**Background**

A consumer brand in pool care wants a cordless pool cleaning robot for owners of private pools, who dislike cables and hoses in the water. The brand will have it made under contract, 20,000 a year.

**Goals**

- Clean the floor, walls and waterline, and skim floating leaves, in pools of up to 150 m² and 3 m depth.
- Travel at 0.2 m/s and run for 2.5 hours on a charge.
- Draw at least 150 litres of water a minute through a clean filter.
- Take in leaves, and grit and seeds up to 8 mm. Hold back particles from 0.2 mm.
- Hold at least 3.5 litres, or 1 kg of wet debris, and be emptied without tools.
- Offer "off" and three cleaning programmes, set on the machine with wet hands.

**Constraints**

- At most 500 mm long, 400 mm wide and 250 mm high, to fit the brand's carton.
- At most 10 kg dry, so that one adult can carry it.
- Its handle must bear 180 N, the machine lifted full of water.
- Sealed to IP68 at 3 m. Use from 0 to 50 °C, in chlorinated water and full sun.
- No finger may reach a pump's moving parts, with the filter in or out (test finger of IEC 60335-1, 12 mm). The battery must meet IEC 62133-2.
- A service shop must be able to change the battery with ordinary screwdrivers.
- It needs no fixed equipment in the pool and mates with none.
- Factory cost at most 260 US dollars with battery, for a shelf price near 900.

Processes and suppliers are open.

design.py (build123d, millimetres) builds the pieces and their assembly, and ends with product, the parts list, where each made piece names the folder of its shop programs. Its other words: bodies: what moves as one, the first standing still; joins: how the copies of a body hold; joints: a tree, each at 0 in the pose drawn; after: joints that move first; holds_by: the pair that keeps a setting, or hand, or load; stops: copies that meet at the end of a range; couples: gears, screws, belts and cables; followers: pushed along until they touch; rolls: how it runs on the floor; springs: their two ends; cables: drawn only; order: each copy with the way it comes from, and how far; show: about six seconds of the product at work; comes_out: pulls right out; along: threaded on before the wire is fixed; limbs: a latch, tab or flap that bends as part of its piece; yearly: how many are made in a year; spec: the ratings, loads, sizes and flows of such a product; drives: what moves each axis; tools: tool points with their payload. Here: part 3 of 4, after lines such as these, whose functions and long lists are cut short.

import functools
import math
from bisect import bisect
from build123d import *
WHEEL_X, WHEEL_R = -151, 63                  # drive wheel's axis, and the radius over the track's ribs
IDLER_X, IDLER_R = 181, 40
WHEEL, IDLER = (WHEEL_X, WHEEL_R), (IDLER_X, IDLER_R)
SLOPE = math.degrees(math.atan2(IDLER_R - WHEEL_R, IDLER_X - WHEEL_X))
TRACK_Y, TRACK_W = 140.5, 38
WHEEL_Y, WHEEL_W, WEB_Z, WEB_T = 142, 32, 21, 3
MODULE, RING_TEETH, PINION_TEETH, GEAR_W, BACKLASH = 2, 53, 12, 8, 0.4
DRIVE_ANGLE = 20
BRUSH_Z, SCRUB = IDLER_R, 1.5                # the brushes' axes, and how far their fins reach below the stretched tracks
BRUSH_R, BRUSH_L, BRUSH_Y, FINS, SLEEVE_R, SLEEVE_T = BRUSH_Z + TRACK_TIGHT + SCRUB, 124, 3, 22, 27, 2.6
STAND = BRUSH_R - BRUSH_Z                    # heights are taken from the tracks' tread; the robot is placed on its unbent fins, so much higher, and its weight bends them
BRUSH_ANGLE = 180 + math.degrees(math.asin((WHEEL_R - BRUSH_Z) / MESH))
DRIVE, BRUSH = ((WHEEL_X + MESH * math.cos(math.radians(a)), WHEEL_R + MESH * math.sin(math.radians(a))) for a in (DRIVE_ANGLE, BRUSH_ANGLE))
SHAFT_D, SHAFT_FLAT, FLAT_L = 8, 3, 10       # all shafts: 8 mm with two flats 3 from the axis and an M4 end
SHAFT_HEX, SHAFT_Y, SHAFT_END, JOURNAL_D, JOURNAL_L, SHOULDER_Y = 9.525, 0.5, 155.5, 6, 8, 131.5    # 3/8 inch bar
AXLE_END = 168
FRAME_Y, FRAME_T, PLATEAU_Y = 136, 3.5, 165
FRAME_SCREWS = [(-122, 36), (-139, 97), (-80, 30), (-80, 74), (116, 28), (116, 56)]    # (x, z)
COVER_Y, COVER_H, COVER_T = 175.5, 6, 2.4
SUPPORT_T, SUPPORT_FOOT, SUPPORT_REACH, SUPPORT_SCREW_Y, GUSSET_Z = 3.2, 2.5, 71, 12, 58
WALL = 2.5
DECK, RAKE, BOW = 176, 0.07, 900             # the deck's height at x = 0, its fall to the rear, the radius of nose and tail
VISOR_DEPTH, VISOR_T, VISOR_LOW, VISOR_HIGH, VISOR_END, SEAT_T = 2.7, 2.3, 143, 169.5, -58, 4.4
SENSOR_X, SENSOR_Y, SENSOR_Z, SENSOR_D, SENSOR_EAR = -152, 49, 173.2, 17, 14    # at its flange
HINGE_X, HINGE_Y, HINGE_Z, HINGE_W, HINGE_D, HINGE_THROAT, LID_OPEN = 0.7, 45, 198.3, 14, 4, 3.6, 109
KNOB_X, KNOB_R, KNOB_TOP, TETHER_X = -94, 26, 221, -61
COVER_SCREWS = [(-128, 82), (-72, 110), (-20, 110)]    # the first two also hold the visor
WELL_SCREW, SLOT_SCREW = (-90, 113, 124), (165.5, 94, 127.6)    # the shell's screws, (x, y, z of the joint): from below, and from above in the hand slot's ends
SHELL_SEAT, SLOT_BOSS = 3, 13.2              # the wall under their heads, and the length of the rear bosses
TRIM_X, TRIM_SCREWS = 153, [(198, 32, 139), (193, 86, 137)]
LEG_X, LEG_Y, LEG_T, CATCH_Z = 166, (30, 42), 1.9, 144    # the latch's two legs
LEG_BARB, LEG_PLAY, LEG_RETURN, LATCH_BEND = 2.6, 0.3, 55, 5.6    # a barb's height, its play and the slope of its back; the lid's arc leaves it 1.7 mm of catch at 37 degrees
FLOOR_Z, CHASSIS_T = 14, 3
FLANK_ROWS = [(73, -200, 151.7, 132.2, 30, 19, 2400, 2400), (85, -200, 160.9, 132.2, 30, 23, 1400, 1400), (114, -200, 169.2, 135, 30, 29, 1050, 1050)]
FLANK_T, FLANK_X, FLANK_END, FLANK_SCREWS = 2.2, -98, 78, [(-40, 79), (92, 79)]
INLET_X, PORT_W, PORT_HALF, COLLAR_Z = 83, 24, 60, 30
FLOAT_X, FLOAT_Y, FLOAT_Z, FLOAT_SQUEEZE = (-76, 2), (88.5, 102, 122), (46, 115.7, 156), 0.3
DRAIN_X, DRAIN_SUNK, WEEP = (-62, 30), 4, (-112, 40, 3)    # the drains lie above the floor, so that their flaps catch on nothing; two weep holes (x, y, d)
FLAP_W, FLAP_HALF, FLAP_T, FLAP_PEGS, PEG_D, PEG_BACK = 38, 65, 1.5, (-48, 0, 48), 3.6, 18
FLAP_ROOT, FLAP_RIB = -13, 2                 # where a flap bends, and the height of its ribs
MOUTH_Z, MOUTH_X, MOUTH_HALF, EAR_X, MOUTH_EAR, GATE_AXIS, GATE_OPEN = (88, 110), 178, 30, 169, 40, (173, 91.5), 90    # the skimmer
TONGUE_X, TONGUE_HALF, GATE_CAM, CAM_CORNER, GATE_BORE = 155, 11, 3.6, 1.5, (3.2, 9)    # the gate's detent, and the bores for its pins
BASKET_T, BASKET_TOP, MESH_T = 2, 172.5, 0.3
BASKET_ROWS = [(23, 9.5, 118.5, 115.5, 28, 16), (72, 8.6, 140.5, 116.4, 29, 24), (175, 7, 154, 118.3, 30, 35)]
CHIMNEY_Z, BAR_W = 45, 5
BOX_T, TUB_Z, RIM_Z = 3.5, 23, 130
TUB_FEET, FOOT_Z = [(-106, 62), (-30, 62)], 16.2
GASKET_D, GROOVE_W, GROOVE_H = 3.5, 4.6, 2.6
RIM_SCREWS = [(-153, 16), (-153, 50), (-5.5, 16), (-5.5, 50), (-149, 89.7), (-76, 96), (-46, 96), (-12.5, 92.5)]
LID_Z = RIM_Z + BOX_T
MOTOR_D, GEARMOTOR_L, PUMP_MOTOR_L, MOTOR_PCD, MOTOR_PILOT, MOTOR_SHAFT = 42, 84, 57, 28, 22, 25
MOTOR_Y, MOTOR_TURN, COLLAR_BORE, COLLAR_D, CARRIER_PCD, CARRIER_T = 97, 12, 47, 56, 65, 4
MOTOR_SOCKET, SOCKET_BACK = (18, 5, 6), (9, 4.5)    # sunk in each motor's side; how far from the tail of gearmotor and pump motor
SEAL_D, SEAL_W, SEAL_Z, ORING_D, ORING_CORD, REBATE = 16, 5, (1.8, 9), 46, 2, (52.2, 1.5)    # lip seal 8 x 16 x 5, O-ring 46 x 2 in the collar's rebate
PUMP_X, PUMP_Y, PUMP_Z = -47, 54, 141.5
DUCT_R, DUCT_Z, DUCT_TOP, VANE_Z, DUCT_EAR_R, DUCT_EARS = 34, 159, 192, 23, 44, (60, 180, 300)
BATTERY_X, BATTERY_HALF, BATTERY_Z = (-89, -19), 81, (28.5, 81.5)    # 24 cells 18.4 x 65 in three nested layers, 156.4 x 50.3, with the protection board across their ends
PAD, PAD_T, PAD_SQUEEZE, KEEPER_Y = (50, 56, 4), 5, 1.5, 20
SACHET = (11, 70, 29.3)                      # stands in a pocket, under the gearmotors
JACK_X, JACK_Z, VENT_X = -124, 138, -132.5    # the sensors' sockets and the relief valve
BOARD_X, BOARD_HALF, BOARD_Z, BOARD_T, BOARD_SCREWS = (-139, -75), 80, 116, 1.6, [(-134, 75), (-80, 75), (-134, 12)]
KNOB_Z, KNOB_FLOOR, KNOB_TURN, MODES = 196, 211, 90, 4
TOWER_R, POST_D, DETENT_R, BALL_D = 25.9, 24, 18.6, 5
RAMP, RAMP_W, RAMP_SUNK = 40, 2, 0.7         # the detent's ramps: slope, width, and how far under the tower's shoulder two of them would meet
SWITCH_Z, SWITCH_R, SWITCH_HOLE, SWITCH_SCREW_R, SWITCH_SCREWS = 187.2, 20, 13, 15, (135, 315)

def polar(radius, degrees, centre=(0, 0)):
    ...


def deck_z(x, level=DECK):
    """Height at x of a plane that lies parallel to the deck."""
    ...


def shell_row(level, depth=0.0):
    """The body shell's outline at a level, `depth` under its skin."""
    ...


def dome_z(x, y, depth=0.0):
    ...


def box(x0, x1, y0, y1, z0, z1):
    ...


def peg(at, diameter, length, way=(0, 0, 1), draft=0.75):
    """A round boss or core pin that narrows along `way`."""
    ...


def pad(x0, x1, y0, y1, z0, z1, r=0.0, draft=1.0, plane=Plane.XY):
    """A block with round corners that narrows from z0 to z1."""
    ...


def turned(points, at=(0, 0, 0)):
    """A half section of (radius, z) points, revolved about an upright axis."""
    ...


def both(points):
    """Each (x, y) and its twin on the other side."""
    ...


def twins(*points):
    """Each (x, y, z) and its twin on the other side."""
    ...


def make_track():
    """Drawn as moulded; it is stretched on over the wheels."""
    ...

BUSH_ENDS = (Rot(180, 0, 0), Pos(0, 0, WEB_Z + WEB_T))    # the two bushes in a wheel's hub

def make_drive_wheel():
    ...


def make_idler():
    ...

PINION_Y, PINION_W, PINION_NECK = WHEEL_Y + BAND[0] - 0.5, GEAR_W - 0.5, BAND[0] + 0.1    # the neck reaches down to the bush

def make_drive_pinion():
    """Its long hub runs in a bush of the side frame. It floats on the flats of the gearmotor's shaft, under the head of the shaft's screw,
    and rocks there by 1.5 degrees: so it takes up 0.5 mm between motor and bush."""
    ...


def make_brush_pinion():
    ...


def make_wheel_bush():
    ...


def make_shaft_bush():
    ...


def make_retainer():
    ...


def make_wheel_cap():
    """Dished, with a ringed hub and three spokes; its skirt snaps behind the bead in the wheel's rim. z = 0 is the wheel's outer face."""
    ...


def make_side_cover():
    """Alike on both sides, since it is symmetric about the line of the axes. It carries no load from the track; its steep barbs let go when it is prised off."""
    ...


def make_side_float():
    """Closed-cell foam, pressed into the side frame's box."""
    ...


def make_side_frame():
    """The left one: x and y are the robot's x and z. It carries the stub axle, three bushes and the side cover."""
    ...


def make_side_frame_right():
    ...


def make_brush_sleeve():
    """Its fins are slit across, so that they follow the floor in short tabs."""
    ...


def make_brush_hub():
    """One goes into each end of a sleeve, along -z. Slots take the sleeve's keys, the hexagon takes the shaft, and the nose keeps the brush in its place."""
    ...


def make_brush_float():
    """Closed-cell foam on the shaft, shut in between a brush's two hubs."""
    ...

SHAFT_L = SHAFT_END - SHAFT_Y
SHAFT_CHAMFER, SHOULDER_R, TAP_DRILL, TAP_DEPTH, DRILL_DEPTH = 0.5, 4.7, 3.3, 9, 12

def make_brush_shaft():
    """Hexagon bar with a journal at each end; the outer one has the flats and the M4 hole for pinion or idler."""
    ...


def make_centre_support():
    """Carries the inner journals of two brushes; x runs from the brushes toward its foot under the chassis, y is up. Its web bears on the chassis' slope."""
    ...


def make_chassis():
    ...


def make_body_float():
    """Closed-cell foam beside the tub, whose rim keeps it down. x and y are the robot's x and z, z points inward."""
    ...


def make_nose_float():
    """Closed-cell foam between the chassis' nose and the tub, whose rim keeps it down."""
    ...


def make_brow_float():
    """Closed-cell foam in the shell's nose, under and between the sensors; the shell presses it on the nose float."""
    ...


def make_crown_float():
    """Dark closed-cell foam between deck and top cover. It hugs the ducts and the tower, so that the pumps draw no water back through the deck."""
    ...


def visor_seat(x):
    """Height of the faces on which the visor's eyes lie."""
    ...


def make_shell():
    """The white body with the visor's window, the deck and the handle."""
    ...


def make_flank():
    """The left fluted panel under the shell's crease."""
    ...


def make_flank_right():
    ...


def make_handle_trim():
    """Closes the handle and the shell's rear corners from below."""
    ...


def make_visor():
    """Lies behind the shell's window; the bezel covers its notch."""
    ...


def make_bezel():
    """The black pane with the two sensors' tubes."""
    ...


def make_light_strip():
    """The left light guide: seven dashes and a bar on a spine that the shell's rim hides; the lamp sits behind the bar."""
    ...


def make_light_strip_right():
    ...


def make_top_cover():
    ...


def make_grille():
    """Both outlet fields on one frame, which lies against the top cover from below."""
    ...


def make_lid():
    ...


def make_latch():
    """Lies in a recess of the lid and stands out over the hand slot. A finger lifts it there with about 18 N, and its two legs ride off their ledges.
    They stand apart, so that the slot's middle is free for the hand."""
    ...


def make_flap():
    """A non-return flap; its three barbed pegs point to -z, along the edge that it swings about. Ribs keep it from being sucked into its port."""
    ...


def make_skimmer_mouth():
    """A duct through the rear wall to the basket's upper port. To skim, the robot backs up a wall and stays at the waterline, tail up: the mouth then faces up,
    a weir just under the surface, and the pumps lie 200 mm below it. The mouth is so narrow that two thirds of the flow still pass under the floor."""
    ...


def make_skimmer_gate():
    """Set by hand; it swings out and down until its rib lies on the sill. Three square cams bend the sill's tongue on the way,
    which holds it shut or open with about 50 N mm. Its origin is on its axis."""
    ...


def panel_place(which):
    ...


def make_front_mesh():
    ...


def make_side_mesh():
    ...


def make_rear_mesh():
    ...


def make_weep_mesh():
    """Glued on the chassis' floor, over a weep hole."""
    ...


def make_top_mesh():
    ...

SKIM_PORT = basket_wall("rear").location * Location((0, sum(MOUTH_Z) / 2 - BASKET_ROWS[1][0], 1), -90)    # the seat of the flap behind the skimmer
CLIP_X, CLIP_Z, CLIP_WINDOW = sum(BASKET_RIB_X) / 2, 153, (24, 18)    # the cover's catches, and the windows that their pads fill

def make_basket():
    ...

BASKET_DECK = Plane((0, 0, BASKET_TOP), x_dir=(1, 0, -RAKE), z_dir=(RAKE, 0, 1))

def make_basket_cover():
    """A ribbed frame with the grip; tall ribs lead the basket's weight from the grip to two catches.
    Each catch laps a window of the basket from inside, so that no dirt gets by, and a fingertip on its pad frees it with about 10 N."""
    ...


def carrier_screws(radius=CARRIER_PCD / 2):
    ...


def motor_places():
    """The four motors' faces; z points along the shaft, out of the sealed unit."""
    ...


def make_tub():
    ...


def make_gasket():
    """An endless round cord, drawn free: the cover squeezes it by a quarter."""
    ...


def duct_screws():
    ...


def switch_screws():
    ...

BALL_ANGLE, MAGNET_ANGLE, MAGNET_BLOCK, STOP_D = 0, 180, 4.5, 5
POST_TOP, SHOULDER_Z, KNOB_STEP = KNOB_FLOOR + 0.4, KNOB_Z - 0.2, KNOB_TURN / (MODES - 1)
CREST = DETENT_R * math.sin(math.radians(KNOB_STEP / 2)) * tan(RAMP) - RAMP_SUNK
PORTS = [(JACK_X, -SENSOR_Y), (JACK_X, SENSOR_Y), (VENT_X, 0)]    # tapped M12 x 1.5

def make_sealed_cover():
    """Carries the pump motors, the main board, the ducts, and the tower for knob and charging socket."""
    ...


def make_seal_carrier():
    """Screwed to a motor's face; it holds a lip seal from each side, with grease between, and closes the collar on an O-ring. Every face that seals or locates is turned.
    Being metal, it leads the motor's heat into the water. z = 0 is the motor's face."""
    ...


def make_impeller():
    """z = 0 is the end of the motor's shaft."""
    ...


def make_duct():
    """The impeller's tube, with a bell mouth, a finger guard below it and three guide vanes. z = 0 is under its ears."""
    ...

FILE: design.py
def make_knob():
    """Turns on the tower's post. It carries a magnet, whose block meets the stop pins, and a greased detent ball in a guide that straddles the ramps. z = 0 is its foot."""
    top, floor, post = KNOB_TOP - KNOB_Z, KNOB_FLOOR - KNOB_Z, POST_D / 2 + 0.2
    with BuildPart() as knob:
        with BuildSketch(Plane.XZ):
            with BuildLine():
                Polyline((KNOB_R - 5, top), (19.4, top), (19.2, floor), (post - 0.17, floor), (post, 0.5), (post + 0.5, 0), (post + 2, 0), (post + 2.2, floor - 2.2), (21.2, floor - 2.2),
                         (21.4, floor + 1), (KNOB_R - 2.2, 10), (KNOB_R - 2, 0), (KNOB_R, 0), (KNOB_R - 0.15, 11))
                ThreePointArc((KNOB_R - 0.15, 11), (KNOB_R - 1.6, 18.6), (KNOB_R - 5, top))
            make_face()
        revolve(axis=Axis.Z)
        block = lambda angle, half: Rot(0, 0, angle) * pad(post + 1, KNOB_R - 1.8, -half, half, 0, floor + 1.2, draft=-0.8)
        add(block(BALL_ANGLE, BALL_D / 2 + 1.7))
        add(turned([(DETENT_R + side * (RAMP_W / 2 + gap), z) for side, gap, z in ((-1, 0.5, 0), (1, 0.5, 0), (1, 0.35, CREST + 0.6), (-1, 0.35, CREST + 0.6))]), mode=Mode.SUBTRACT)
        add(block(MAGNET_ANGLE, MAGNET_BLOCK))
        add(turned([(0, floor), (19.2, floor), (19.4, top), (0, top)]), mode=Mode.SUBTRACT)
        add(turned([(0, 0), (3.3, 0), (3.06, 0.3), (3.06, 3.2), (2.2, 3.2), (2.05, floor - 2.2), (0, floor - 2.2)], (*polar(DETENT_R, MAGNET_ANGLE), 0)), mode=Mode.SUBTRACT)
        add(peg((*polar(DETENT_R, BALL_ANGLE), 0), BALL_D + 0.35, SPRING_Z[1] - KNOB_Z, draft=0.6), mode=Mode.SUBTRACT)
        add(box(-KNOB_R, 2.6 - KNOB_R, -1, 1, top - 6.5, top) & turned([(KNOB_R - 5.6, top), (KNOB_R - 2.2, 18.4), (KNOB_R, 18.4), (KNOB_R, top)]) + box(-KNOB_R + 2.5, 5.5 - KNOB_R, -1, 1, top - 0.6, top + 1), mode=Mode.SUBTRACT)    # the mark
    return knob.part


SOCKET_FLANGE, SOCKET_NECK = (30, 2.4), (14, 3.2)


def make_socket_cap():
    """Plugs on the charging socket; its strap ends in a barbed peg in the top cover. z = 0 is on the socket's flange."""
    base = POST_TOP + SOCKET_FLANGE[1]
    top, end, foot = KNOB_TOP + 0.4 - base, TETHER_X - KNOB_X, dome_z(TETHER_X + 3.5, 0) + 0.1 - base
    with BuildPart() as cap:
        with BuildSketch(Plane.XZ):
            Polygon((SOCKET_NECK[0] / 2 - 0.5, 0), (18.6, 0), (18.8, top), (17, top), (14.5, top - 3), (0, top - 3), (0, SOCKET_NECK[1]), (SOCKET_NECK[0] / 2 - 0.5, SOCKET_NECK[1]), align=None)
        revolve(axis=Axis.Z)
        add(pad(-2.6, 2.6, -16.5, 16.5, top - 3.2, top + 1.2, 2, 10))    # the grip
        add(pad(17.2, end + 2.5, -6, 6, top, top + 1.8, 2.5, 0))
        add(pad(end - 2.8, end + 2.5, -6, 6, top, foot, 2.5, 1.5))
        r, neck = PEG_D / 2, foot - WALL - 0.6
        add(turned([(0, foot), (r, foot), (r, neck), (r + 0.6, neck), (r + 0.6, neck - 0.5), (r - 0.6, neck - 2), (0, neck - 2)], (end, 0, 0)))
    return cap.part


def make_battery_pad():
    with BuildPart() as foam:
        with BuildSketch():
            RectangleRounded(*PAD)
        extrude(amount=PAD_T)
    return foam.part


def side_place(way, at, y, turn=0.0):
    """On the left (-1) or right (1) side at (x, z), with z pointing outward and x turned up by `turn`."""
    return Plane((at[0], way * y, at[1]), x_dir=(math.cos(math.radians(turn)), 0, math.sin(math.radians(turn))), z_dir=(0, way, 0)).location


# ---------------------------------------------------------------- boards, spring and bought parts


def make_main_board():
    """Its parts face down, toward the drive motors."""
    with BuildPart() as board:
        with BuildSketch():
            RectangleRounded(BOARD_X[1] - BOARD_X[0], 2 * BOARD_HALF, 3)
            with Locations(*[(x - sum(BOARD_X) / 2, y) for x, y in both(BOARD_SCREWS)]):
                Circle(1.6, mode=Mode.SUBTRACT)
        extrude(amount=BOARD_T)
    return board.part


def make_switch_board():
    """A ring with four Hall switches, under the knob; the charging leads pass through its middle."""
    with BuildPart() as board:
        with BuildSketch():
            Circle(SWITCH_R)
            Circle(SWITCH_HOLE / 2, mode=Mode.SUBTRACT)
            with Locations(*[polar(SWITCH_SCREW_R, angle) for angle in SWITCH_SCREWS]):
                Circle(1.25, mode=Mode.SUBTRACT)
        extrude(amount=BOARD_T)
    return board.part


BALL_Z = SHOULDER_Z - RAMP_SUNK + BALL_D / 2 / math.cos(math.radians(RAMP))
BALL_LIFT = SHOULDER_Z + CREST + BALL_D / 2 - BALL_Z
SPRING_D, SPRING_WIRE, SPRING_COILS, SPRING_FREE = 4.8, 0.5, 7, 13.5    # 3.3 N in a setting and 6.5 N on a crest: about 200 N mm turn the knob
SPRING_Z = (BALL_Z + math.sqrt((BALL_D / 2) ** 2 - (SPRING_D / 2 - SPRING_WIRE) ** 2), KNOB_FLOOR - 1.2)


def revolved(*points):
    with BuildPart() as part:
        with BuildSketch(Plane.XZ):
            Polygon(*points, align=None)
        revolve(axis=Axis.Z)
    return part.part


def make_detent_spring():
    inner, length = SPRING_D / 2 - SPRING_WIRE, SPRING_Z[1] - SPRING_Z[0]
    return revolved((inner, 0), (SPRING_D / 2, 0), (SPRING_D / 2, length), (inner, length))


@functools.cache
def pan_screw(d, length, tapping=True):
    """A cross-recessed pan head screw: thread-forming, or ISO 7045."""
    head, high = (1.9 * d, 0.83 * d) if tapping else {3: (5.6, 2.4), 4: (8, 3.1)}[d]
    tip = [(0.1 * d, -length), (d / 2, 0.8 * d - length)] if tapping else [(0.38 * d, -length), (d / 2, 0.12 * d - length)]
    with BuildPart() as screw:
        add(revolved((0, -length), *tip, (d / 2, 0), (head / 2, 0), (head / 2, 0.55 * high), (0.33 * head, high), (0, high)))
        with Locations((0, 0, high)), PolarLocations(0, 2, 0, 180):
            Box(0.55 * head, 0.12 * head, high, mode=Mode.SUBTRACT)
    return screw.part


def motor(length, gearhead, socket, angle):
    """A motor's case behind its face, z = 0, with a pilot and four M3 holes. Its socket is sunk in its side, so that it passes the collar; its lead is plugged in afterwards."""
    r, waist, (wide, high, deep) = MOTOR_D / 2, -gearhead, MOTOR_SOCKET
    with BuildPart() as case:
        add(revolved((SHAFT_D / 2 + 0.03, 1.5), (MOTOR_PILOT / 2, 1.5), (MOTOR_PILOT / 2, 0), (r - 0.5, 0), (r, -0.5), (r, waist), (r - 0.6, waist), (r - 0.6, waist - 1), (r, waist - 1),
                     (r, 8 - length), (r - 0.8, 8 - length), (r - 0.8, 1.5 - length), (r - 2.3, -length), (0, -length), (0, -16), (SHAFT_D / 2 + 0.03, -16)))
        with PolarLocations(MOTOR_PCD / 2, 4):
            Hole(1.5, 7.5)
        add(Location((0, 0, socket - length), angle) * box(r - deep, r + 1, -wide / 2, wide / 2, -high / 2, high / 2), mode=Mode.SUBTRACT)
    return case.part


def make_gearmotor():
    return motor(GEARMOTOR_L, 42, SOCKET_BACK[0], 135)


def make_pump_motor():
    return motor(PUMP_MOTOR_L, 8, SOCKET_BACK[1], 180)


def make_motor_shaft():
    with BuildPart() as shaft:
        add(revolved((0, -15.9), (SHAFT_D / 2, -15.9), (SHAFT_D / 2, MOTOR_SHAFT - 0.5), (SHAFT_D / 2 - 0.5, MOTOR_SHAFT), (2, MOTOR_SHAFT), (2, MOTOR_SHAFT - 9.5), (0, MOTOR_SHAFT - 9.5)))
        add([box(way * SHAFT_FLAT, way * 6, -6, 6, MOTOR_SHAFT - FLAT_L - 0.5, MOTOR_SHAFT) for way in (-1, 1)], mode=Mode.SUBTRACT)
    return shaft.part


def make_lip_seal():
    lip, out = SHAFT_D / 2, SEAL_D / 2 + 0.1
    return revolved((lip + 0.6, 0), (out - 0.4, 0), (out, 0.6), (out, SEAL_W), (out - 1.2, SEAL_W), (out - 1.2, 1.4), (lip + 1.6, 1.4), (lip + 1.6, SEAL_W - 0.6), (lip + 0.4, SEAL_W - 0.6), (lip - 0.1, 3.4), (lip + 0.6, 2))


def make_o_ring():
    with BuildPart() as o_ring:
        Torus((ORING_D + ORING_CORD) / 2, ORING_CORD / 2)
    return o_ring.part


def make_battery():
    with BuildPart() as pack:
        Box(BATTERY_X[1] - BATTERY_X[0], 2 * BATTERY_HALF, BATTERY_Z[1] - BATTERY_Z[0], align=(Align.CENTER, Align.CENTER, Align.MIN))
        fillet(pack.edges().filter_by(Axis.X), 7)
    return pack.part


def make_desiccant():
    with BuildPart() as sachet:
        Box(*SACHET, align=(Align.CENTER, Align.CENTER, Align.MIN))
        fillet(sachet.edges().filter_by(Axis.Y), 4)
    return sachet.part


def make_sensor():
    """It looks along +z; z = 0 is the face of its flange."""
    r = SENSOR_D / 2
    with BuildPart() as sensor:
        add(revolved((0, -10), (r, -10), (r, 11.5), (r - 1.2, 12), (r - 2.6, 12), (0, 12)))
        with Locations((0, 0, 8.4)):
            Sphere(7, arc_size1=25, align=None)
        with BuildSketch(Plane.XY.offset(-WALL)):
            SlotOverall(2 * SENSOR_EAR + 7, 9)
            with Locations((-SENSOR_EAR, 0), (SENSOR_EAR, 0)):
                Circle(1.6, mode=Mode.SUBTRACT)
        extrude(amount=WALL)
    return sensor.part


LAMP = (30, 9, 6)


def make_lamp():
    with BuildPart() as lamp:
        Box(*LAMP, align=(Align.CENTER, Align.CENTER, Align.MIN))
        fillet(lamp.edges().filter_by(Axis.Z), 2)
    return lamp.part


def make_socket():
    """z = 0 is under its flange; the thread is M16 x 1.5."""
    flange, top = SOCKET_FLANGE, SOCKET_FLANGE[1] + SOCKET_NECK[1]
    with BuildPart() as socket:
        add(revolved((0, -13), (5, -13), (5, -8.5), (8, -8.5), (8, 0), (flange[0] / 2, 0), (flange[0] / 2, flange[1]), (SOCKET_NECK[0] / 2, flange[1]), (SOCKET_NECK[0] / 2, top), (5, top), (5, -2), (0, -2)))
        with Locations((0, -2.2, -2), (0, 2.2, -2)):
            Cylinder(0.8, 6, align=(Align.CENTER, Align.CENTER, Align.MIN))
    return socket.part


JACK_TOP, PLUG_Z, PLUG_BOOT = 11, 18, 22


def make_sensor_socket():
    """An M8 round connector on an M12 x 1.5 panel thread; z = 0 is under its hexagon."""
    with BuildPart() as socket:
        add(revolved((0, -8), (6, -8), (6, 1), (4, 1), (4, JACK_TOP), (0, JACK_TOP)))
        with BuildSketch():
            RegularPolygon(7.5, 6, major_radius=False)
        extrude(amount=3.5)
    return socket.part


def make_relief_valve():
    """It vents the sealed unit if a cell gases; its port takes the leak tester before it is screwed in. z = 0 is under its hexagon."""
    with BuildPart() as valve:
        add(revolved((0, -8), (6, -8), (6, 1), (7.5, 1), (7.5, 7), (6.5, 8), (0, 8)))
        with BuildSketch():
            RegularPolygon(8, 6, major_radius=False)
        extrude(amount=4)
    return valve.part


def make_sensor_plug():
    """Angled, with a coupling nut; its lead leaves along +x. z = 0 is that of its socket."""
    with BuildPart() as plug:
        add(revolved((4, 4.5), (5.5, 4.5), (5.5, 13), (4.8, 13), (4.8, PLUG_Z + 4), (3.5, PLUG_Z + 5), (0, PLUG_Z + 5), (0, JACK_TOP), (4, JACK_TOP)))
        add(peg((0, 0, PLUG_Z), 8, PLUG_BOOT, (1, 0, 0), 4))
    return plug.part


def make_magnet():
    return revolved((0, 0), (2.85, 0), (3, 0.2), (3, 2.8), (2.85, 3), (0, 3))


def make_ball():
    with BuildPart() as ball:
        Sphere(BALL_D / 2)
    return ball.part


def make_gate_pin():    # the grooves in its outer half aren't drawn
    return revolved((0, 0), (1.3, 0), (1.5, 0.4), (1.5, 11.6), (1.3, 12), (0, 12))


# ---------------------------------------------------------------- places

SIDES = (-1, 1)    # left, right
ROBOT = Pos(0, 0, STAND)
WHEEL_TURN = 180 + SLOPE
UP, DOWN = (0, 0, 1), (0, 0, -1)


def facing(point, way):
    return Plane(point, z_dir=way).location


def mesh_turn(angle):
    """How far a pinion is turned that stands at `angle` round the wheel's axis, so that its teeth lie in the ring's gaps."""
    return angle + (WHEEL_TURN - angle) * RING_TEETH / PINION_TEETH


BRUSHES = [(way, at, turn) for at, turn in ((BRUSH, mesh_turn(BRUSH_ANGLE)), (IDLER, SLOPE)) for way in SIDES]    # front left, front right, rear left, rear right
MOTORS = motor_places()
MOTOR_SHAFTS = [side_place(way, DRIVE, MOTOR_Y, mesh_turn(DRIVE_ANGLE)) for way in SIDES] + MOTORS[2:]
SUPPORTS = [Plane((x, 0, BRUSH_Z), x_dir=(way, 0, 0), z_dir=(0, -way, 0)).location for x, way in ((BRUSH[0], 1), (IDLER_X, -1))]
SENSORS = [Plane((SENSOR_X, way * SENSOR_Y, SENSOR_Z), x_dir=(0, 1, 0), z_dir=(-1, 0, 0)).location for way in SIDES]
LAMP_X, LAMP_LEVEL = -39, 166.5


def lamp_place(way):
    low, high = (Vector(LAMP_X, way * shell_row(level, VISOR_DEPTH + 1.75)[3], deck_z(LAMP_X, level)) for level in (LAMP_LEVEL - 4.5, LAMP_LEVEL + 4.5))
    return Plane((low + high) / 2, x_dir=(1, 0, -RAKE), z_dir=Vector(1, 0, -RAKE).cross(high - low) * way).location


if __name__ == "__main__":
    screw, long_screw, short_screw, small_screw = pan_screw(3.5, 13), pan_screw(3.5, 19), pan_screw(3.5, 9.5), pan_screw(2.9, 9.5)
    big_screw, end_screw = pan_screw(4.2, 16), pan_screw(4, 10, False)
    track, wheel, idler, cap, side_cover, retainer = make_track(), make_drive_wheel(), make_idler(), make_wheel_cap(), make_side_cover(), make_retainer()
    wheel_bush, shaft_bush, drive_pinion, brush_pinion = make_wheel_bush(), make_shaft_bush(), make_drive_pinion(), make_brush_pinion()
    sleeve, hub, shaft, support, flap, side_mesh, weep_mesh = make_brush_sleeve(), make_brush_hub(), make_brush_shaft(), make_centre_support(), make_flap(), make_side_mesh(), make_weep_mesh()
    gearmotor, pump_motor, motor_shaft, carrier, lip_seal, o_ring = make_gearmotor(), make_pump_motor(), make_motor_shaft(), make_seal_carrier(), make_lip_seal(), make_o_ring()
    impeller, duct, sensor, lamp, sensor_socket, sensor_plug = make_impeller(), make_duct(), make_sensor(), make_lamp(), make_sensor_socket(), make_sensor_plug()
    side_float, body_float, brush_float, gate_pin = make_side_float(), make_body_float(), make_brush_float(), make_gate_pin()
    assembly = Compound(children=[
        ROBOT * make_chassis(),  # Chassis-1
        ROBOT * make_shell(),  # Shell-1
        ROBOT * make_handle_trim(),  # Handle trim-1
        ROBOT * make_flank(),  # Left flank-1
        ROBOT * make_flank_right(),  # Right flank-1
        ROBOT * make_top_cover(),  # Top cover-1
        ROBOT * make_grille(),  # Grille-1
        ROBOT * make_lid(),  # Lid-1
        ROBOT * make_latch(),  # Latch-1
        ROBOT * make_visor(),  # Visor-1
        ROBOT * make_bezel(),  # Sensor bezel-1
        ROBOT * make_light_strip(),  # Left light strip-1
        ROBOT * make_light_strip_right(),  # Right light strip-1
        *[ROBOT * place * sensor for place in SENSORS],  # Ultrasonic sensor
        *[ROBOT * lamp_place(way) * lamp for way in SIDES],  # Lamp
        ROBOT * make_skimmer_mouth(),  # Skimmer mouth-1
        ROBOT * Location((GATE_AXIS[0], 0, GATE_AXIS[1])) * make_skimmer_gate(),  # Skimmer gate-1
        *[ROBOT * facing((GATE_AXIS[0], way * (MOUTH_HALF - 8.5), GATE_AXIS[1]), (0, way, 0)) * gate_pin for way in SIDES],  # Gate pin
        *[ROBOT * Location((x, 0, FLOOR_Z + DRAIN_SUNK), (180, 0, 0)) * flap for x in DRAIN_X],  # Drain flap
        *[ROBOT * Location((WEEP[0], way * WEEP[1], FLOOR_Z + CHASSIS_T)) * weep_mesh for way in SIDES],  # Weep mesh
        ROBOT * make_basket(),  # Basket-1
        ROBOT * make_basket_cover(),  # Basket cover-1
        ROBOT * Location((INLET_X, 0, CHIMNEY_Z)) * flap,  # Inlet flap-1
        ROBOT * SKIM_PORT * flap,  # Skimmer flap-1
        ROBOT * panel_place("front") * make_front_mesh(),  # Front filter mesh-1
        *[ROBOT * panel_place(which) * side_mesh for which in ("left", "right")],  # Side filter mesh
        ROBOT * panel_place("slope") * make_rear_mesh(),  # Rear filter mesh-1
        ROBOT * BASKET_DECK.location * make_top_mesh(),  # Top filter mesh-1
        ROBOT * side_place(-1, (0, 0), FRAME_Y) * make_side_frame(),  # Left side frame-1
        ROBOT * side_place(1, (0, 0), FRAME_Y) * make_side_frame_right(),  # Right side frame-1
        *[ROBOT * side_place(way, WHEEL, FRAME_Y, SLOPE) * side_float for way in SIDES],  # Side float
        *[ROBOT * Plane((sum(FLOAT_X) / 2, way * FLOAT_Y[2], 0), x_dir=(way, 0, 0), z_dir=(0, -way, 0)).location * body_float for way in SIDES],  # Body float
        ROBOT * make_nose_float(),  # Nose float-1
        ROBOT * make_brow_float(),  # Brow float-1
        ROBOT * make_crown_float(),  # Crown float-1
        *[ROBOT * side_place(way, WHEEL, TRACK_Y, SLOPE) * track for way in SIDES],  # Track
        *[ROBOT * side_place(way, WHEEL, COVER_Y, SLOPE) * side_cover for way in SIDES],  # Side cover
        *[ROBOT * side_place(way, WHEEL, WHEEL_Y, WHEEL_TURN) * wheel for way in SIDES],  # Drive wheel
        *[ROBOT * side_place(way, WHEEL, WHEEL_Y + WHEEL_W, WHEEL_TURN) * cap for way in SIDES],  # Wheel cap

        *[ROBOT * side_place(way, WHEEL, WHEEL_Y, WHEEL_TURN) * end * wheel_bush for way in SIDES for end in BUSH_ENDS],  # Wheel bush
        *[ROBOT * side_place(way, WHEEL, AXLE_END) * retainer for way in SIDES],  # Wheel retainer
        *[ROBOT * side_place(way, IDLER, WHEEL_Y, SLOPE) * idler for way in SIDES],  # Idler
        *[ROBOT * side_place(way, DRIVE, PINION_Y, mesh_turn(DRIVE_ANGLE)) * drive_pinion for way in SIDES],  # Drive pinion
        *[ROBOT * side_place(way, DRIVE, FRAME_Y + FRAME_T) * wheel_bush for way in SIDES],  # Pinion bush
        *[ROBOT * side_place(way, at, PINION_Y, turn) * brush_pinion for way, at, turn in BRUSHES[:2]],  # Brush pinion
        *[ROBOT * side_place(way, at, FRAME_Y + FRAME_T) * shaft_bush for way, at, turn in BRUSHES],  # Shaft bush
        *[ROBOT * side_place(way, at, SHAFT_Y, turn) * shaft for way, at, turn in BRUSHES],  # Brush shaft
        *[ROBOT * side_place(way, at, BRUSH_Y + BRUSH_L / 2, turn) * sleeve for way, at, turn in BRUSHES[:2]],  # Front brush
        *[ROBOT * side_place(way, at, BRUSH_Y + BRUSH_L / 2, turn) * sleeve for way, at, turn in BRUSHES[2:]],  # Rear brush
        *[ROBOT * side_place(way, at, BRUSH_Y, turn) * end * hub for way, at, turn in BRUSHES for end in (Rot(180, 0, 0), Pos(0, 0, BRUSH_L))],  # Brush hub
        *[ROBOT * side_place(way, at, BRUSH_Y + BRUSH_L / 2) * brush_float for way, at, turn in BRUSHES],  # Brush float
        *[ROBOT * place * support for place in SUPPORTS],  # Centre support
        ROBOT * make_tub(),  # Tub-1
        ROBOT * Location((0, 0, RIM_Z - GROOVE_H / 2)) * make_gasket(),  # Gasket-1
        ROBOT * make_sealed_cover(),  # Sealed cover-1
        *[ROBOT * place * Rot(0, 0, turn) * gearmotor for place, turn in zip(MOTORS, (0, 90))],  # Gearmotor
        *[ROBOT * place * motor_shaft for place in MOTOR_SHAFTS[:2]],  # Gearmotor shaft
        *[ROBOT * place * pump_motor for place in MOTORS[2:]],  # Pump motor
        *[ROBOT * place * motor_shaft for place in MOTOR_SHAFTS[2:]],  # Pump shaft
        *[ROBOT * place * carrier for place in MOTORS],  # Seal carrier
        *[ROBOT * place * Pos(0, 0, -REBATE[1] / 2) * o_ring for place in MOTORS],  # Carrier O-ring
        *[ROBOT * place * Pos(0, 0, z) * lip_seal for place in MOTORS for z in SEAL_Z],  # Lip seal
        *[ROBOT * place * Pos(0, 0, MOTOR_SHAFT) * impeller for place in MOTORS[2:]],  # Impeller
        *[ROBOT * Location((PUMP_X, way * PUMP_Y, DUCT_Z)) * duct for way in SIDES],  # Pump duct
        ROBOT * Location((sum(BATTERY_X) / 2, 0, BATTERY_Z[0])) * make_battery(),  # Battery-1
        ROBOT * Location((PUMP_X + 2, 0, BATTERY_Z[1])) * make_battery_pad(),  # Battery pad-1
        ROBOT * Location((DRIVE[0], 0, TUB_Z + BOX_T)) * make_desiccant(),  # Desiccant-1
        ROBOT * Location((sum(BOARD_X) / 2, 0, BOARD_Z + BOARD_T), (180, 0, 0)) * make_main_board(),  # Main board-1
        ROBOT * Location((KNOB_X, 0, SWITCH_Z)) * make_switch_board(),  # Switch board-1
        *[ROBOT * Location((JACK_X, way * SENSOR_Y, JACK_Z)) * sensor_socket for way in SIDES],  # Sensor socket
        *[ROBOT * Location((JACK_X, way * SENSOR_Y, JACK_Z), 90 * way) * sensor_plug for way in SIDES],  # Sensor plug
        ROBOT * Location((VENT_X, 0, JACK_Z)) * make_relief_valve(),  # Relief valve-1
        ROBOT * Location((KNOB_X, 0, KNOB_Z)) * make_knob(),  # Mode knob-1
        ROBOT * Location((*polar(DETENT_R, MAGNET_ANGLE, (KNOB_X, 0)), KNOB_Z + 0.2)) * make_magnet(),  # Magnet-1
        ROBOT * Location((*polar(DETENT_R, BALL_ANGLE, (KNOB_X, 0)), BALL_Z)) * make_ball(),  # Detent ball-1
        ROBOT * Location((*polar(DETENT_R, BALL_ANGLE, (KNOB_X, 0)), SPRING_Z[0])) * make_detent_spring(),  # Detent spring-1
        ROBOT * Location((KNOB_X, 0, POST_TOP)) * make_socket(),  # Charging socket-1
        ROBOT * Location((KNOB_X, 0, POST_TOP + SOCKET_FLANGE[1])) * make_socket_cap(),  # Socket cap-1
        *[ROBOT * place * Pos(*polar(MOTOR_PCD / 2, 90 * i), CARRIER_T) * pan_screw(3, 8, False) for place in MOTORS for i in range(4)],  # Motor screw
        *[ROBOT * place * Pos(x, y, CARRIER_T) * screw for place in MOTORS for x, y in carrier_screws()],  # Carrier screw
        *[ROBOT * place * Pos(0, 0, MOTOR_SHAFT) * pan_screw(4, 8, False) for place in MOTORS[:2]],  # Pinion screw, thread lock
        *[ROBOT * place * Pos(0, 0, MOTOR_SHAFT + WALL) * end_screw for place in MOTORS[2:]],  # Impeller screw, thread lock
        *[ROBOT * side_place(way, at, SHAFT_END + WALL) * end_screw for way, at, turn in BRUSHES],  # Brush screw, thread lock
        *[ROBOT * Location((x, y, LID_Z)) * screw for x, y in both(RIM_SCREWS)],  # Rim screw
        *[ROBOT * Location((x, y, DUCT_Z + WALL)) * screw for x, y in duct_screws()],  # Duct screw
        *[ROBOT * facing((x, y, BOARD_Z), DOWN) * small_screw for x, y in both(BOARD_SCREWS)],  # Board screw
        *[ROBOT * facing((x, y, SWITCH_Z), DOWN) * pan_screw(2.2, 6.5) for x, y in switch_screws()],  # Switch board screw
        *[ROBOT * facing((x, y, FLOOR_Z), DOWN) * short_screw for x, y in both(TUB_FEET)],  # Tub screw
        *[ROBOT * place * facing((SUPPORT_REACH, FLOOR_Z - BRUSH_Z - SUPPORT_FOOT, z), (0, -1, 0)) * short_screw for place in SUPPORTS for z in (-SUPPORT_SCREW_Y, SUPPORT_SCREW_Y)],  # Support screw
        *[ROBOT * facing((EAR_X + WALL, way * MOUTH_EAR, sum(MOUTH_Z) / 2), (1, 0, 0)) * screw for way in SIDES],  # Skimmer screw
        *[ROBOT * facing((x, y, z - SHELL_SEAT), DOWN) * big_screw for x, y, z in twins(WELL_SCREW)],  # Front shell screw
        *[ROBOT * Location((x, y, z + SHELL_SEAT)) * big_screw for x, y, z in twins(SLOT_SCREW)],  # Rear shell screw
        *[ROBOT * facing((x, y, z - WALL), DOWN) * screw for x, y, z in twins(*TRIM_SCREWS)],  # Trim screw
        *[ROBOT * facing((x, y, visor_seat(x) - SEAT_T), DOWN) * long_screw for x, y in both(COVER_SCREWS)],  # Cover screw
        *[ROBOT * place * facing((ear, 0, -WALL), DOWN) * small_screw for place in SENSORS for ear in (-SENSOR_EAR, SENSOR_EAR)],  # Sensor screw
        *[ROBOT * side_place(way, at, FLANK_ROWS[0][3]) * small_screw for way in SIDES for at in FLANK_SCREWS],  # Flank screw
        *[ROBOT * side_place(way, at, FRAME_Y + FRAME_T) * screw for way in SIDES for at in FRAME_SCREWS],  # Frame screw
        *[ROBOT * side_place(way, WHEEL, AXLE_END + 3) * screw for way in SIDES],  # Axle screw
    ])


# ---------------------------------------------------------------- the product


def copies(name, first, last=None):
    return [f"{name}-{i}" for i in range(first, (last or first) + 1)]


def made(folder, material, finish, **more):
    return {"folder": folder, "material": material, "finish": finish, **more}


def steel(size):
    return {"bought": size, "material": "stainless steel 316", "finish": "stainless steel"}


def put(names, way=None, travel=40, **more):
    return {"put": [names] if isinstance(names, str) else names, **({"from": list(way), "travel": travel} if way else {}), **more}


def placed(x, y, z):
    """A point of the robot, as it stands on the floor."""
    return [x, y, z + STAND]


def lead(d, colour, *points):
    """A cable through points of the frame, each with its direction."""
    return {"d": d, "finish": f"{colour} rubber", "through": [["frame", placed(*at), list(way)] for at, way in points]}


def tapped(d, pitch, start, end, male=False):
    return {"male": male, "d": d, "pitch": pitch, "from": list(start), "to": list(end)}


WHITE, DARK, BLUE, BLACK = "#f1f1ef plastic", "#3b3e44 plastic", "#1a73b0 plastic", "#17181a plastic"
GEARMOTOR = "brushless geared motor 42 mm, 24 V 20 W, 51:1, 0.6 N m at 134 rpm, with Hall encoder, ball bearings, sunk 8-pole socket and a lead with two keyed plugs"
PUMP_MOTOR = "brushless motor 42 mm, 24 V 35 W, 0.09 N m at 2800 rpm, with Hall encoder, two ball bearings, sunk 8-pole socket and a lead with two keyed plugs"
FACE_HOLES = [tapped(3, 0.5, (*polar(MOTOR_PCD / 2, 90 * i), 0), (*polar(MOTOR_PCD / 2, 90 * i), -7.5)) for i in range(4)]
SHAFT_HOLE = [tapped(4, 0.7, (0, 0, MOTOR_SHAFT), (0, 0, MOTOR_SHAFT - 9.5))]
HANDS = ((1, "left", -1), (2, "right", 1))
TRACK_SPEED = math.degrees(200 / WHEEL_R)    # 0.2 m/s
RATIO = RING_TEETH / PINION_TEETH


def motor_group(name, n, case, shaft, way):
    """A motor on its seal carrier."""
    back = [-v for v in way]
    return {"group": name, "steps": [put(f"Seal carrier-{n}"), put([f"Carrier O-ring-{n}", f"Lip seal-{2 * n - 1}"], back, 15), put([case, shaft], back), put(copies("Motor screw", 4 * n - 3, 4 * n), way, 25),
                                     put(f"Lip seal-{2 * n}", way, 25)]}


def brush_group(n, sleeve, way):
    return {"group": f"brush {n}", "steps": [put(sleeve), put(f"Brush hub-{2 * n - 1}", (0, -way, 0), 60), put(f"Brush float-{n}", (0, way, 0), 100), put(f"Brush hub-{2 * n}", (0, way, 0), 60),
                                             put(f"Brush shaft-{n}", (0, way, 0), 135)]}


def side_steps(n, hand, way):
    """One side's running gear, all from outside."""
    out, frame = (0, way, 0), f"{hand.title()} side frame-1"
    return [put(f"{hand.title()} flank-1", out, 70), put(copies("Flank screw", 2 * n - 1, 2 * n), out, 15),
            brush_group(n, f"Front brush-{n}", way), put(f"@brush {n}", out, 150), brush_group(n + 2, f"Rear brush-{n}", way), put(f"@brush {n + 2}", out, 150),
            {"group": f"{hand} frame", "steps": [put(frame), put([f"Pinion bush-{n}", f"Shaft bush-{n}", f"Shaft bush-{n + 2}"], out, 15), put(f"Side float-{n}", (0, -way, 0), 30)]}, put(f"@{hand} frame", out),
            put(copies("Frame screw", 6 * n - 5, 6 * n), out), put([f"Drive pinion-{n}", f"Brush pinion-{n}", f"Idler-{n}"], out, 60), put([f"Pinion screw, thread lock-{n}", f"Brush screw, thread lock-{n}", f"Brush screw, thread lock-{n + 2}"], out, 60),
            {"group": f"{hand} wheel", "steps": [put(f"Drive wheel-{n}"), put(f"Wheel bush-{2 * n - 1}", (0, -way, 0), 15), put(f"Wheel bush-{2 * n}", out, 20)]}, put(f"@{hand} wheel", out),
            put(f"Wheel retainer-{n}", out, 15), put(f"Axle screw-{n}", out, 25), put(f"Track-{n}", in_place="opened"), put(f"Wheel cap-{n}", out, 15), put(f"Side cover-{n}", out, 30)]


BOARD_TOP = BOARD_Z + BOARD_T

product = {
    "name": "Cordless tracked pool cleaning robot",
    "yearly": 20000,
    "pieces": {
        "Chassis": made("chassis", "ASA", DARK),
        "Shell": made("shell", "ASA", WHITE),
        "Handle trim": made("handle_trim", "ASA", BLUE),
        "Left flank": made("flank_left", "ASA", WHITE),
        "Right flank": made("flank_right", "ASA", WHITE),
        "Top cover": made("top_cover", "ASA", WHITE),
        "Grille": made("grille", "ASA", "#dcdcda plastic"),
        "Lid": made("lid", "PC", "clear"),
        "Latch": made("latch", "PC", "#2563b4 plastic"),
        "Visor": made("visor", "PC", "#2c3038 plastic"),
        "Sensor bezel": made("bezel", "PC", "#0c0d0c plastic"),
        "Left light strip": made("light_strip_left", "PC", "#3f8fc4 plastic"),
        "Right light strip": made("light_strip_right", "PC", "#3f8fc4 plastic"),
        "Skimmer mouth": made("skimmer_mouth", "ASA", DARK),
        "Skimmer gate": made("skimmer_gate", "ASA", BLUE),
        "Drain flap": made("flap", "silicone", "dark grey rubber"),
        "Inlet flap": made("flap", "silicone", "dark grey rubber"),
        "Skimmer flap": made("flap", "silicone", "dark grey rubber"),
        "Basket": made("basket", "PP", WHITE),
        "Basket cover": made("basket_cover", "PP", WHITE),
        "Front filter mesh": made("front_mesh", "fabric", "#c9c8cd fabric"),    # all mesh is woven polyester, 180 micron
        "Side filter mesh": made("side_mesh", "fabric", "#c9c8cd fabric"),
        "Rear filter mesh": made("rear_mesh", "fabric", "#c9c8cd fabric"),
        "Top filter mesh": made("top_mesh", "fabric", "#c9c8cd fabric"),
        "Weep mesh": made("weep_mesh", "fabric", "#c9c8cd fabric"),
        "Left side frame": made("side_frame_left", "PP-GF30", DARK),
        "Right side frame": made("side_frame_right", "PP-GF30", DARK),
        "Side float": made("side_float", "foam", "#d8d8d2 foam"),    # all floats are closed-cell expanded polypropylene, 150 g a litre
        "Body float": made("body_float", "foam", "#d8d8d2 foam"),
        "Nose float": made("nose_float", "foam", "#d8d8d2 foam"),
        "Brow float": made("brow_float", "foam", "#26272a foam"),
        "Crown float": made("crown_float", "foam", "#26272a foam"),
        "Brush float": made("brush_float", "foam", "#d8d8d2 foam"),
        "Track": made("track", "TPU", "#4b4b4d rubber"),
        "Side cover": made("side_cover", "ASA", "#e9e9ea plastic"),
        "Drive wheel": made("drive_wheel", "acetal (POM)", BLACK),
        "Wheel cap": made("wheel_cap", "ASA", "#e4e3e7 plastic"),
        "Wheel bush": made("wheel_bush", "acetal (POM)", BLACK),
        "Pinion bush": made("wheel_bush", "acetal (POM)", BLACK),
        "Shaft bush": made("shaft_bush", "acetal (POM)", BLACK),
        "Wheel retainer": made("retainer", "acetal (POM)", BLACK),
        "Idler": made("idler", "acetal (POM)", BLACK),
        "Drive pinion": made("drive_pinion", "acetal (POM)", "#ece8d8 plastic"),
        "Brush pinion": made("brush_pinion", "acetal (POM)", "#ece8d8 plastic"),
        "Brush shaft": made("brush_shaft", "stainless steel 316", "stainless steel", threads=[tapped(4, 0.7, (0, 0, SHAFT_L), (0, 0, SHAFT_L - TAP_DEPTH))]),
        "Front brush": made("brush_sleeve", "TPE", BLUE),
        "Rear brush": made("brush_sleeve", "TPE", "#34363a plastic"),
        "Brush hub": made("brush_hub", "ABS", BLUE),
        "Centre support": made("centre_support", "acetal (POM)", BLACK),
        "Tub": made("tub", "PP-GF30", BLACK),
        "Gasket": made("gasket", "rubber EPDM", "black rubber"),
        "Sealed cover": made("sealed_cover", "PP-GF30", BLACK, threads=[tapped(16, 1.5, (KNOB_X, 0, POST_TOP), (KNOB_X, 0, POST_TOP - 9)),
                                                                        *(tapped(12, 1.5, (x, y, JACK_Z), (x, y, RIM_Z)) for x, y in PORTS)]),
        "Seal carrier": made("seal_carrier", "stainless steel 316", "stainless steel"),
        "Impeller": made("impeller", "PA6-GF30", "#1d3566 plastic"),
        "Pump duct": made("duct", "ABS", BLACK),
        "Battery pad": made("battery_pad", "foam", "dark grey foam"),
        "Mode knob": made("knob", "ASA", WHITE),
        "Socket cap": made("socket_cap", "silicone", "#55555a rubber"),
        "Detent spring": made("detent_spring", "stainless steel 316", "stainless steel"),
        "Main board": made("main_board", "FR4", "green"),
        "Switch board": made("switch_board", "FR4", "green"),
        "Gearmotor": {"bought": GEARMOTOR, "material": "steel", "finish": "zinc steel", "grams": 515, "threads": FACE_HOLES},
        "Gearmotor shaft": {"bought": GEARMOTOR, "material": "stainless steel 316", "finish": "stainless steel", "grams": 15, "threads": SHAFT_HOLE},
        "Pump motor": {"bought": PUMP_MOTOR, "material": "steel", "finish": "zinc steel", "grams": 375, "threads": FACE_HOLES},
        "Pump shaft": {"bought": PUMP_MOTOR, "material": "stainless steel 316", "finish": "stainless steel", "grams": 15, "threads": SHAFT_HOLE},
        "Battery": {"bought": "lithium-ion battery 22.2 V 10.4 Ah, 6S4P 18650, with protection board, thermistor and XT30 lead", "material": "PVC", "finish": "#2a6fd0 plastic", "grams": 1250},    # PVC is its sleeve
        "Desiccant": {"bought": "silica gel desiccant sachet 15 g", "material": "card", "finish": "white paper", "grams": 15},
        "Ultrasonic sensor": {"bought": "potted underwater ultrasonic range sensor 12 V 0.3 W, RS485, IP68, with lead", "material": "PC", "finish": "#3a3d2e plastic", "grams": 18},
        "Lamp": {"bought": "potted addressable RGB LED module 12 V 0.6 W, IP68, with lead", "material": "PC", "finish": "white plastic", "grams": 4},
        "Charging socket": {"bought": "two-pole keyed charging socket 30 V 6 A, IP68, M16 x 1.5, with sealing ring and lead", "material": "PA6", "finish": BLACK, "grams": 12,
                            "threads": [tapped(16, 1.5, (0, 0, 0), (0, 0, -8.5), True)]},
        "Sensor socket": {"bought": "five-pole keyed M8 panel socket 30 V 3 A, IP68, M12 x 1.5, with sealing ring and lead", "material": "PA6", "finish": BLACK, "grams": 6,
                          "threads": [tapped(12, 1.5, (0, 0, 0), (0, 0, -8), True), tapped(8, 1, (0, 0, JACK_TOP), (0, 0, 3.5), True)]},
        "Sensor plug": {"bought": "five-pole angled M8 plug 30 V 3 A, IP68, moulded on the sensor's lead", "material": "TPU", "finish": BLACK, "grams": 4, "threads": [tapped(8, 1, (0, 0, 4.5), (0, 0, JACK_TOP))]},
        "Relief valve": {"bought": "one-way pressure relief valve for battery boxes, opens at 0.35 bar, IP68, M12 x 1.5, with sealing ring", "material": "PA6", "finish": BLACK, "grams": 4,
                         "threads": [tapped(12, 1.5, (0, 0, 0), (0, 0, -8), True)]},
        "Lip seal": {"bought": "rotary lip seal 8 x 16 x 5, FKM, greased", "material": "rubber FKM", "finish": "#5a3a2a rubber", "grams": 1},
        "Carrier O-ring": {"bought": f"ORING {ORING_D}x{ORING_CORD}", "material": "rubber EPDM"},
        "Magnet": {"bought": "MAGNET 6x3"},    # epoxy-coated, and potted in its pocket
        "Detent ball": steel(f"BALL {BALL_D}"),
        "Gate pin": {**steel("half-length grooved pin 3 x 12, ISO 8745"), "grams": 0.7},
        "Motor screw": {**steel("self-sealing pan head screw M3 x 8 with an O-ring under its head and a thread lock patch"), "grams": 0.8, "threads": [tapped(3, 0.5, (0, 0, 0), (0, 0, -8), True)]},
        "Pinion screw, thread lock": steel("ISO7045 M4x8"),
        **{name: steel("ISO7045 M4x10") for name in ("Impeller screw, thread lock", "Brush screw, thread lock")},
        **{name: steel("TAPPING 3.5x13") for name in ("Carrier screw", "Rim screw", "Duct screw", "Skimmer screw", "Trim screw", "Frame screw", "Axle screw")},
        **{name: steel("TAPPING 3.5x9.5") for name in ("Tub screw", "Support screw")},
        **{name: steel("TAPPING 2.9x9.5") for name in ("Board screw", "Sensor screw", "Flank screw")},
        **{name: steel("TAPPING 4.2x16") for name in ("Front shell screw", "Rear shell screw")},
        "Cover screw": steel("TAPPING 3.5x19"),
        "Switch board screw": steel("TAPPING 2.2x6.5"),
    },
    "bodies": {
        "frame": ["Chassis-1"],
        **{f"{hand} wheel": [f"Drive wheel-{n}", f"Wheel cap-{n}", *copies("Wheel bush", 2 * n - 1, 2 * n)] for n, hand, _ in HANDS},
        **{f"{hand} pinion": [f"Gearmotor shaft-{n}", f"Drive pinion-{n}", f"Pinion screw, thread lock-{n}"] for n, hand, _ in HANDS},
        **{f"{hand} front brush": [f"Brush shaft-{n}", f"Front brush-{n}", *copies("Brush hub", 2 * n - 1, 2 * n), f"Brush float-{n}", f"Brush pinion-{n}", f"Brush screw, thread lock-{n}"] for n, hand, _ in HANDS},
        **{f"{hand} idler": [f"Brush shaft-{n + 2}", f"Rear brush-{n}", *copies("Brush hub", 2 * n + 3, 2 * n + 4), f"Brush float-{n + 2}", f"Idler-{n}", f"Brush screw, thread lock-{n + 2}"] for n, hand, _ in HANDS},
        **{f"{hand} impeller": [f"Pump shaft-{n}", f"Impeller-{n}", f"Impeller screw, thread lock-{n}"] for n, hand, _ in HANDS},
        "knob": ["Mode knob-1", "Magnet-1", "Detent spring-1"],
        "detent": ["Detent ball-1"],
        "lid": ["Lid-1", "Latch-1"],
        "basket": ["Basket-1", "Basket cover-1", "Inlet flap-1", "Skimmer flap-1", "Front filter mesh-1", *copies("Side filter mesh", 1, 2), "Rear filter mesh-1", "Top filter mesh-1"],
        "gate": ["Skimmer gate-1"],
    },
    "joins": [
        ["Grille-1", "Top cover-1", "weld"], ["Latch-1", "Lid-1", "weld"], ["Sensor bezel-1", "Visor-1", "weld"], ["Magnet-1", "Mode knob-1", "glue"],
        ["Socket cap-1", "Charging socket-1", "press"], ["Socket cap-1", "Top cover-1", "snap"], ["Battery pad-1", "Battery-1", "glue"],
        ["Basket cover-1", "Basket-1", "snap"], ["Inlet flap-1", "Basket-1", "snap"], ["Skimmer flap-1", "Basket-1", "snap"],
        *[[name, "Basket-1", "overmould"] for name in ("Front filter mesh-1", "Side filter mesh-1", "Side filter mesh-2", "Rear filter mesh-1")], ["Top filter mesh-1", "Basket cover-1", "overmould"],
        *[[f"Lip seal-{i}", f"Seal carrier-{(i + 1) // 2}", "press"] for i in range(1, 9)],
        *[[f"Brush hub-{i}", f"{'Front' if i < 5 else 'Rear'} brush-{(i - 1) % 4 // 2 + 1}", "glue"] for i in range(1, 9)],
        *[join for n, hand, _ in HANDS for frame in [f"{hand.title()} side frame-1"] for join in (
            [f"Drain flap-{n}", "Chassis-1", "snap"], [f"Weep mesh-{n}", "Chassis-1", "glue"], [f"Gate pin-{n}", "Skimmer mouth-1", "press"],
            [f"{hand.title()} light strip-1", "Shell-1", "glue"], [f"Lamp-{n}", f"{hand.title()} light strip-1", "glue"],
            [f"Wheel bush-{2 * n - 1}", f"Drive wheel-{n}", "press"], [f"Wheel bush-{2 * n}", f"Drive wheel-{n}", "press"], [f"Wheel cap-{n}", f"Drive wheel-{n}", "snap"],
            [f"Pinion bush-{n}", frame, "press"], [f"Shaft bush-{n}", frame, "press"], [f"Shaft bush-{n + 2}", frame, "press"], [f"Side cover-{n}", frame, "snap"],
            [f"Side float-{n}", frame, "press"])],
    ],
    "joints": [
        *[{"name": f"{hand} {name}", "type": "hinge", "on": "frame", "moves": f"{hand} {name}", "at": placed(x, way * y, z), "axis": [0, -1, 0]} for _, hand, way in HANDS
          for name, (x, z), y in (("wheel", WHEEL, WHEEL_Y + 12), ("pinion", DRIVE, MOTOR_Y), ("front brush", BRUSH, FRAME_Y), ("idler", IDLER, FRAME_Y))],
        *[{"name": f"{hand} pump", "type": "hinge", "on": "frame", "moves": f"{hand} impeller", "at": placed(PUMP_X, way * PUMP_Y, PUMP_Z), "axis": [0, 0, -1]} for _, hand, way in HANDS],
        {"name": "mode", "type": "hinge", "on": "frame", "moves": "knob", "at": placed(KNOB_X, 0, KNOB_Z + 7), "axis": [0, 0, 1], "range": [0, KNOB_TURN], "holds_by": ["Detent ball-1", "Sealed cover-1"]},
        {"name": "detent", "type": "slide", "on": "knob", "moves": "detent", "at": placed(*polar(DETENT_R, BALL_ANGLE, (KNOB_X, 0)), BALL_Z), "axis": [0, 0, 1], "range": [0, round(BALL_LIFT + 0.3, 1)]},
        {"name": "lid", "type": "hinge", "on": "frame", "moves": "lid", "at": placed(HINGE_X, 0, HINGE_Z), "axis": [0, -1, 0], "range": [0, LID_OPEN], "after": {"latch": LATCH_BEND}, "holds_by": "hand"},
        {"name": "basket", "type": "slide", "on": "frame", "moves": "basket", "at": placed(CLIP_X, 0, 100), "axis": [0, 0, 1], "range": [0, 190], "after": {"latch": LATCH_BEND, "lid": LID_OPEN}, "comes_out": True, "holds_by": "hand"},
        {"name": "skimmer", "type": "hinge", "on": "frame", "moves": "gate", "at": placed(GATE_AXIS[0], 0, GATE_AXIS[1]), "axis": [0, 1, 0], "range": [0, GATE_OPEN], "holds_by": ["Skimmer gate-1", "Skimmer mouth-1"]},
    ],
    # The drain flaps and the skimmer flap bend as the inlet flap does; the tracks run round with their wheels
    "limbs": [{"name": "latch", "of": "Latch-1", "box": [[160, -LEG_Y[1] - 1, CATCH_Z - 11], [176, LEG_Y[1] + 1, 163.5]], "at": placed(LEG_X + LEG_T / 2, 0, 163.5), "axis": [0, -1, 0], "range": [0, LATCH_BEND]},
              {"name": "gate tongue", "of": "Skimmer mouth-1", "box": [[TONGUE_X + 0.2, -TONGUE_HALF - 0.5, MOUTH_Z[0] - 4], [MOUTH_X + 1, TONGUE_HALF + 0.5, MOUTH_Z[0] + 1]],
               "at": placed(TONGUE_X + 0.2, 0, MOUTH_Z[0] - 1.2), "axis": [0, 1, 0], "range": [0, 3]},
              {"name": "inlet flap", "of": "Inlet flap-1", "box": [[FLAP_ROOT - 0.2, -FLAP_HALF - 1, -0.5], [FLAP_W, FLAP_HALF + 1, FLAP_T + FLAP_RIB + 0.5]], "at": placed(INLET_X + FLAP_ROOT - 0.2, 0, CHIMNEY_Z + FLAP_T), "axis": [0, -1, 0], "range": [0, 70]}],
    "stops": [{"joint": "mode", "at": end, "between": ["Mode knob-1", "Sealed cover-1"]} for end in (0, KNOB_TURN)]
    + [{"joint": "lid", "at": LID_OPEN, "between": ["Lid-1", "Top cover-1"]}, {"joint": "basket", "at": 0, "between": ["Basket-1", "Chassis-1"]}]
    + [{"joint": "skimmer", "at": end, "between": ["Skimmer gate-1", "Skimmer mouth-1"]} for end in (0, GATE_OPEN)],
    "followers": [{"joint": "detent", "between": ["Detent ball-1", "Sealed cover-1"], "toward": -1}, {"joint": "gate tongue", "between": ["gate tongue", "Skimmer gate-1"], "toward": -1}],
    "springs": [{"copy": "Detent spring-1", "from": ["detent", placed(*polar(DETENT_R, BALL_ANGLE, (KNOB_X, 0)), SPRING_Z[0])], "to": ["knob", placed(*polar(DETENT_R, BALL_ANGLE, (KNOB_X, 0)), SPRING_Z[1])]}],
    "couples": [couple for n, hand, _ in HANDS for couple in (
        {"follows": f"{hand} pinion", "drive": f"{hand} wheel", "ratio": RATIO, "between": [f"Drive pinion-{n}", f"Drive wheel-{n}"]},
        {"follows": f"{hand} front brush", "drive": f"{hand} wheel", "ratio": RATIO, "between": [f"Brush pinion-{n}", f"Drive wheel-{n}"]},
        {"follows": f"{hand} idler", "drive": f"{hand} wheel", "between": [f"Idler-{n}", f"Drive wheel-{n}"], "belt": f"Track-{n}"})],
    "drives": [
        *[{"joint": f"{hand} wheel", "by": [f"Gearmotor-{n}", f"Gearmotor shaft-{n}"], "rated": 2.5, "peak": 5, "speed": round(TRACK_SPEED)} for n, hand, _ in HANDS],
        *[{"joint": f"{hand} pump", "by": [f"Pump motor-{n}", f"Pump shaft-{n}"], "rated": 0.09, "peak": 0.14, "speed": 2800 * 6} for n, hand, _ in HANDS],
    ],
    "rolls": {"along": [-1, 0, 0], "wheels": [[f"{hand} idler", f"Rear brush-{n}"] for n, hand, _ in HANDS], "driven_by": "left idler"},    # it rolls on its tracks; the rear brushes turn with them, at their radius
    "tools": [{"on": "Basket-1", "at": placed(INLET_X - 45, 0, BASKET_ROWS[0][0] + BASKET_T), "payload_kg": 1}],
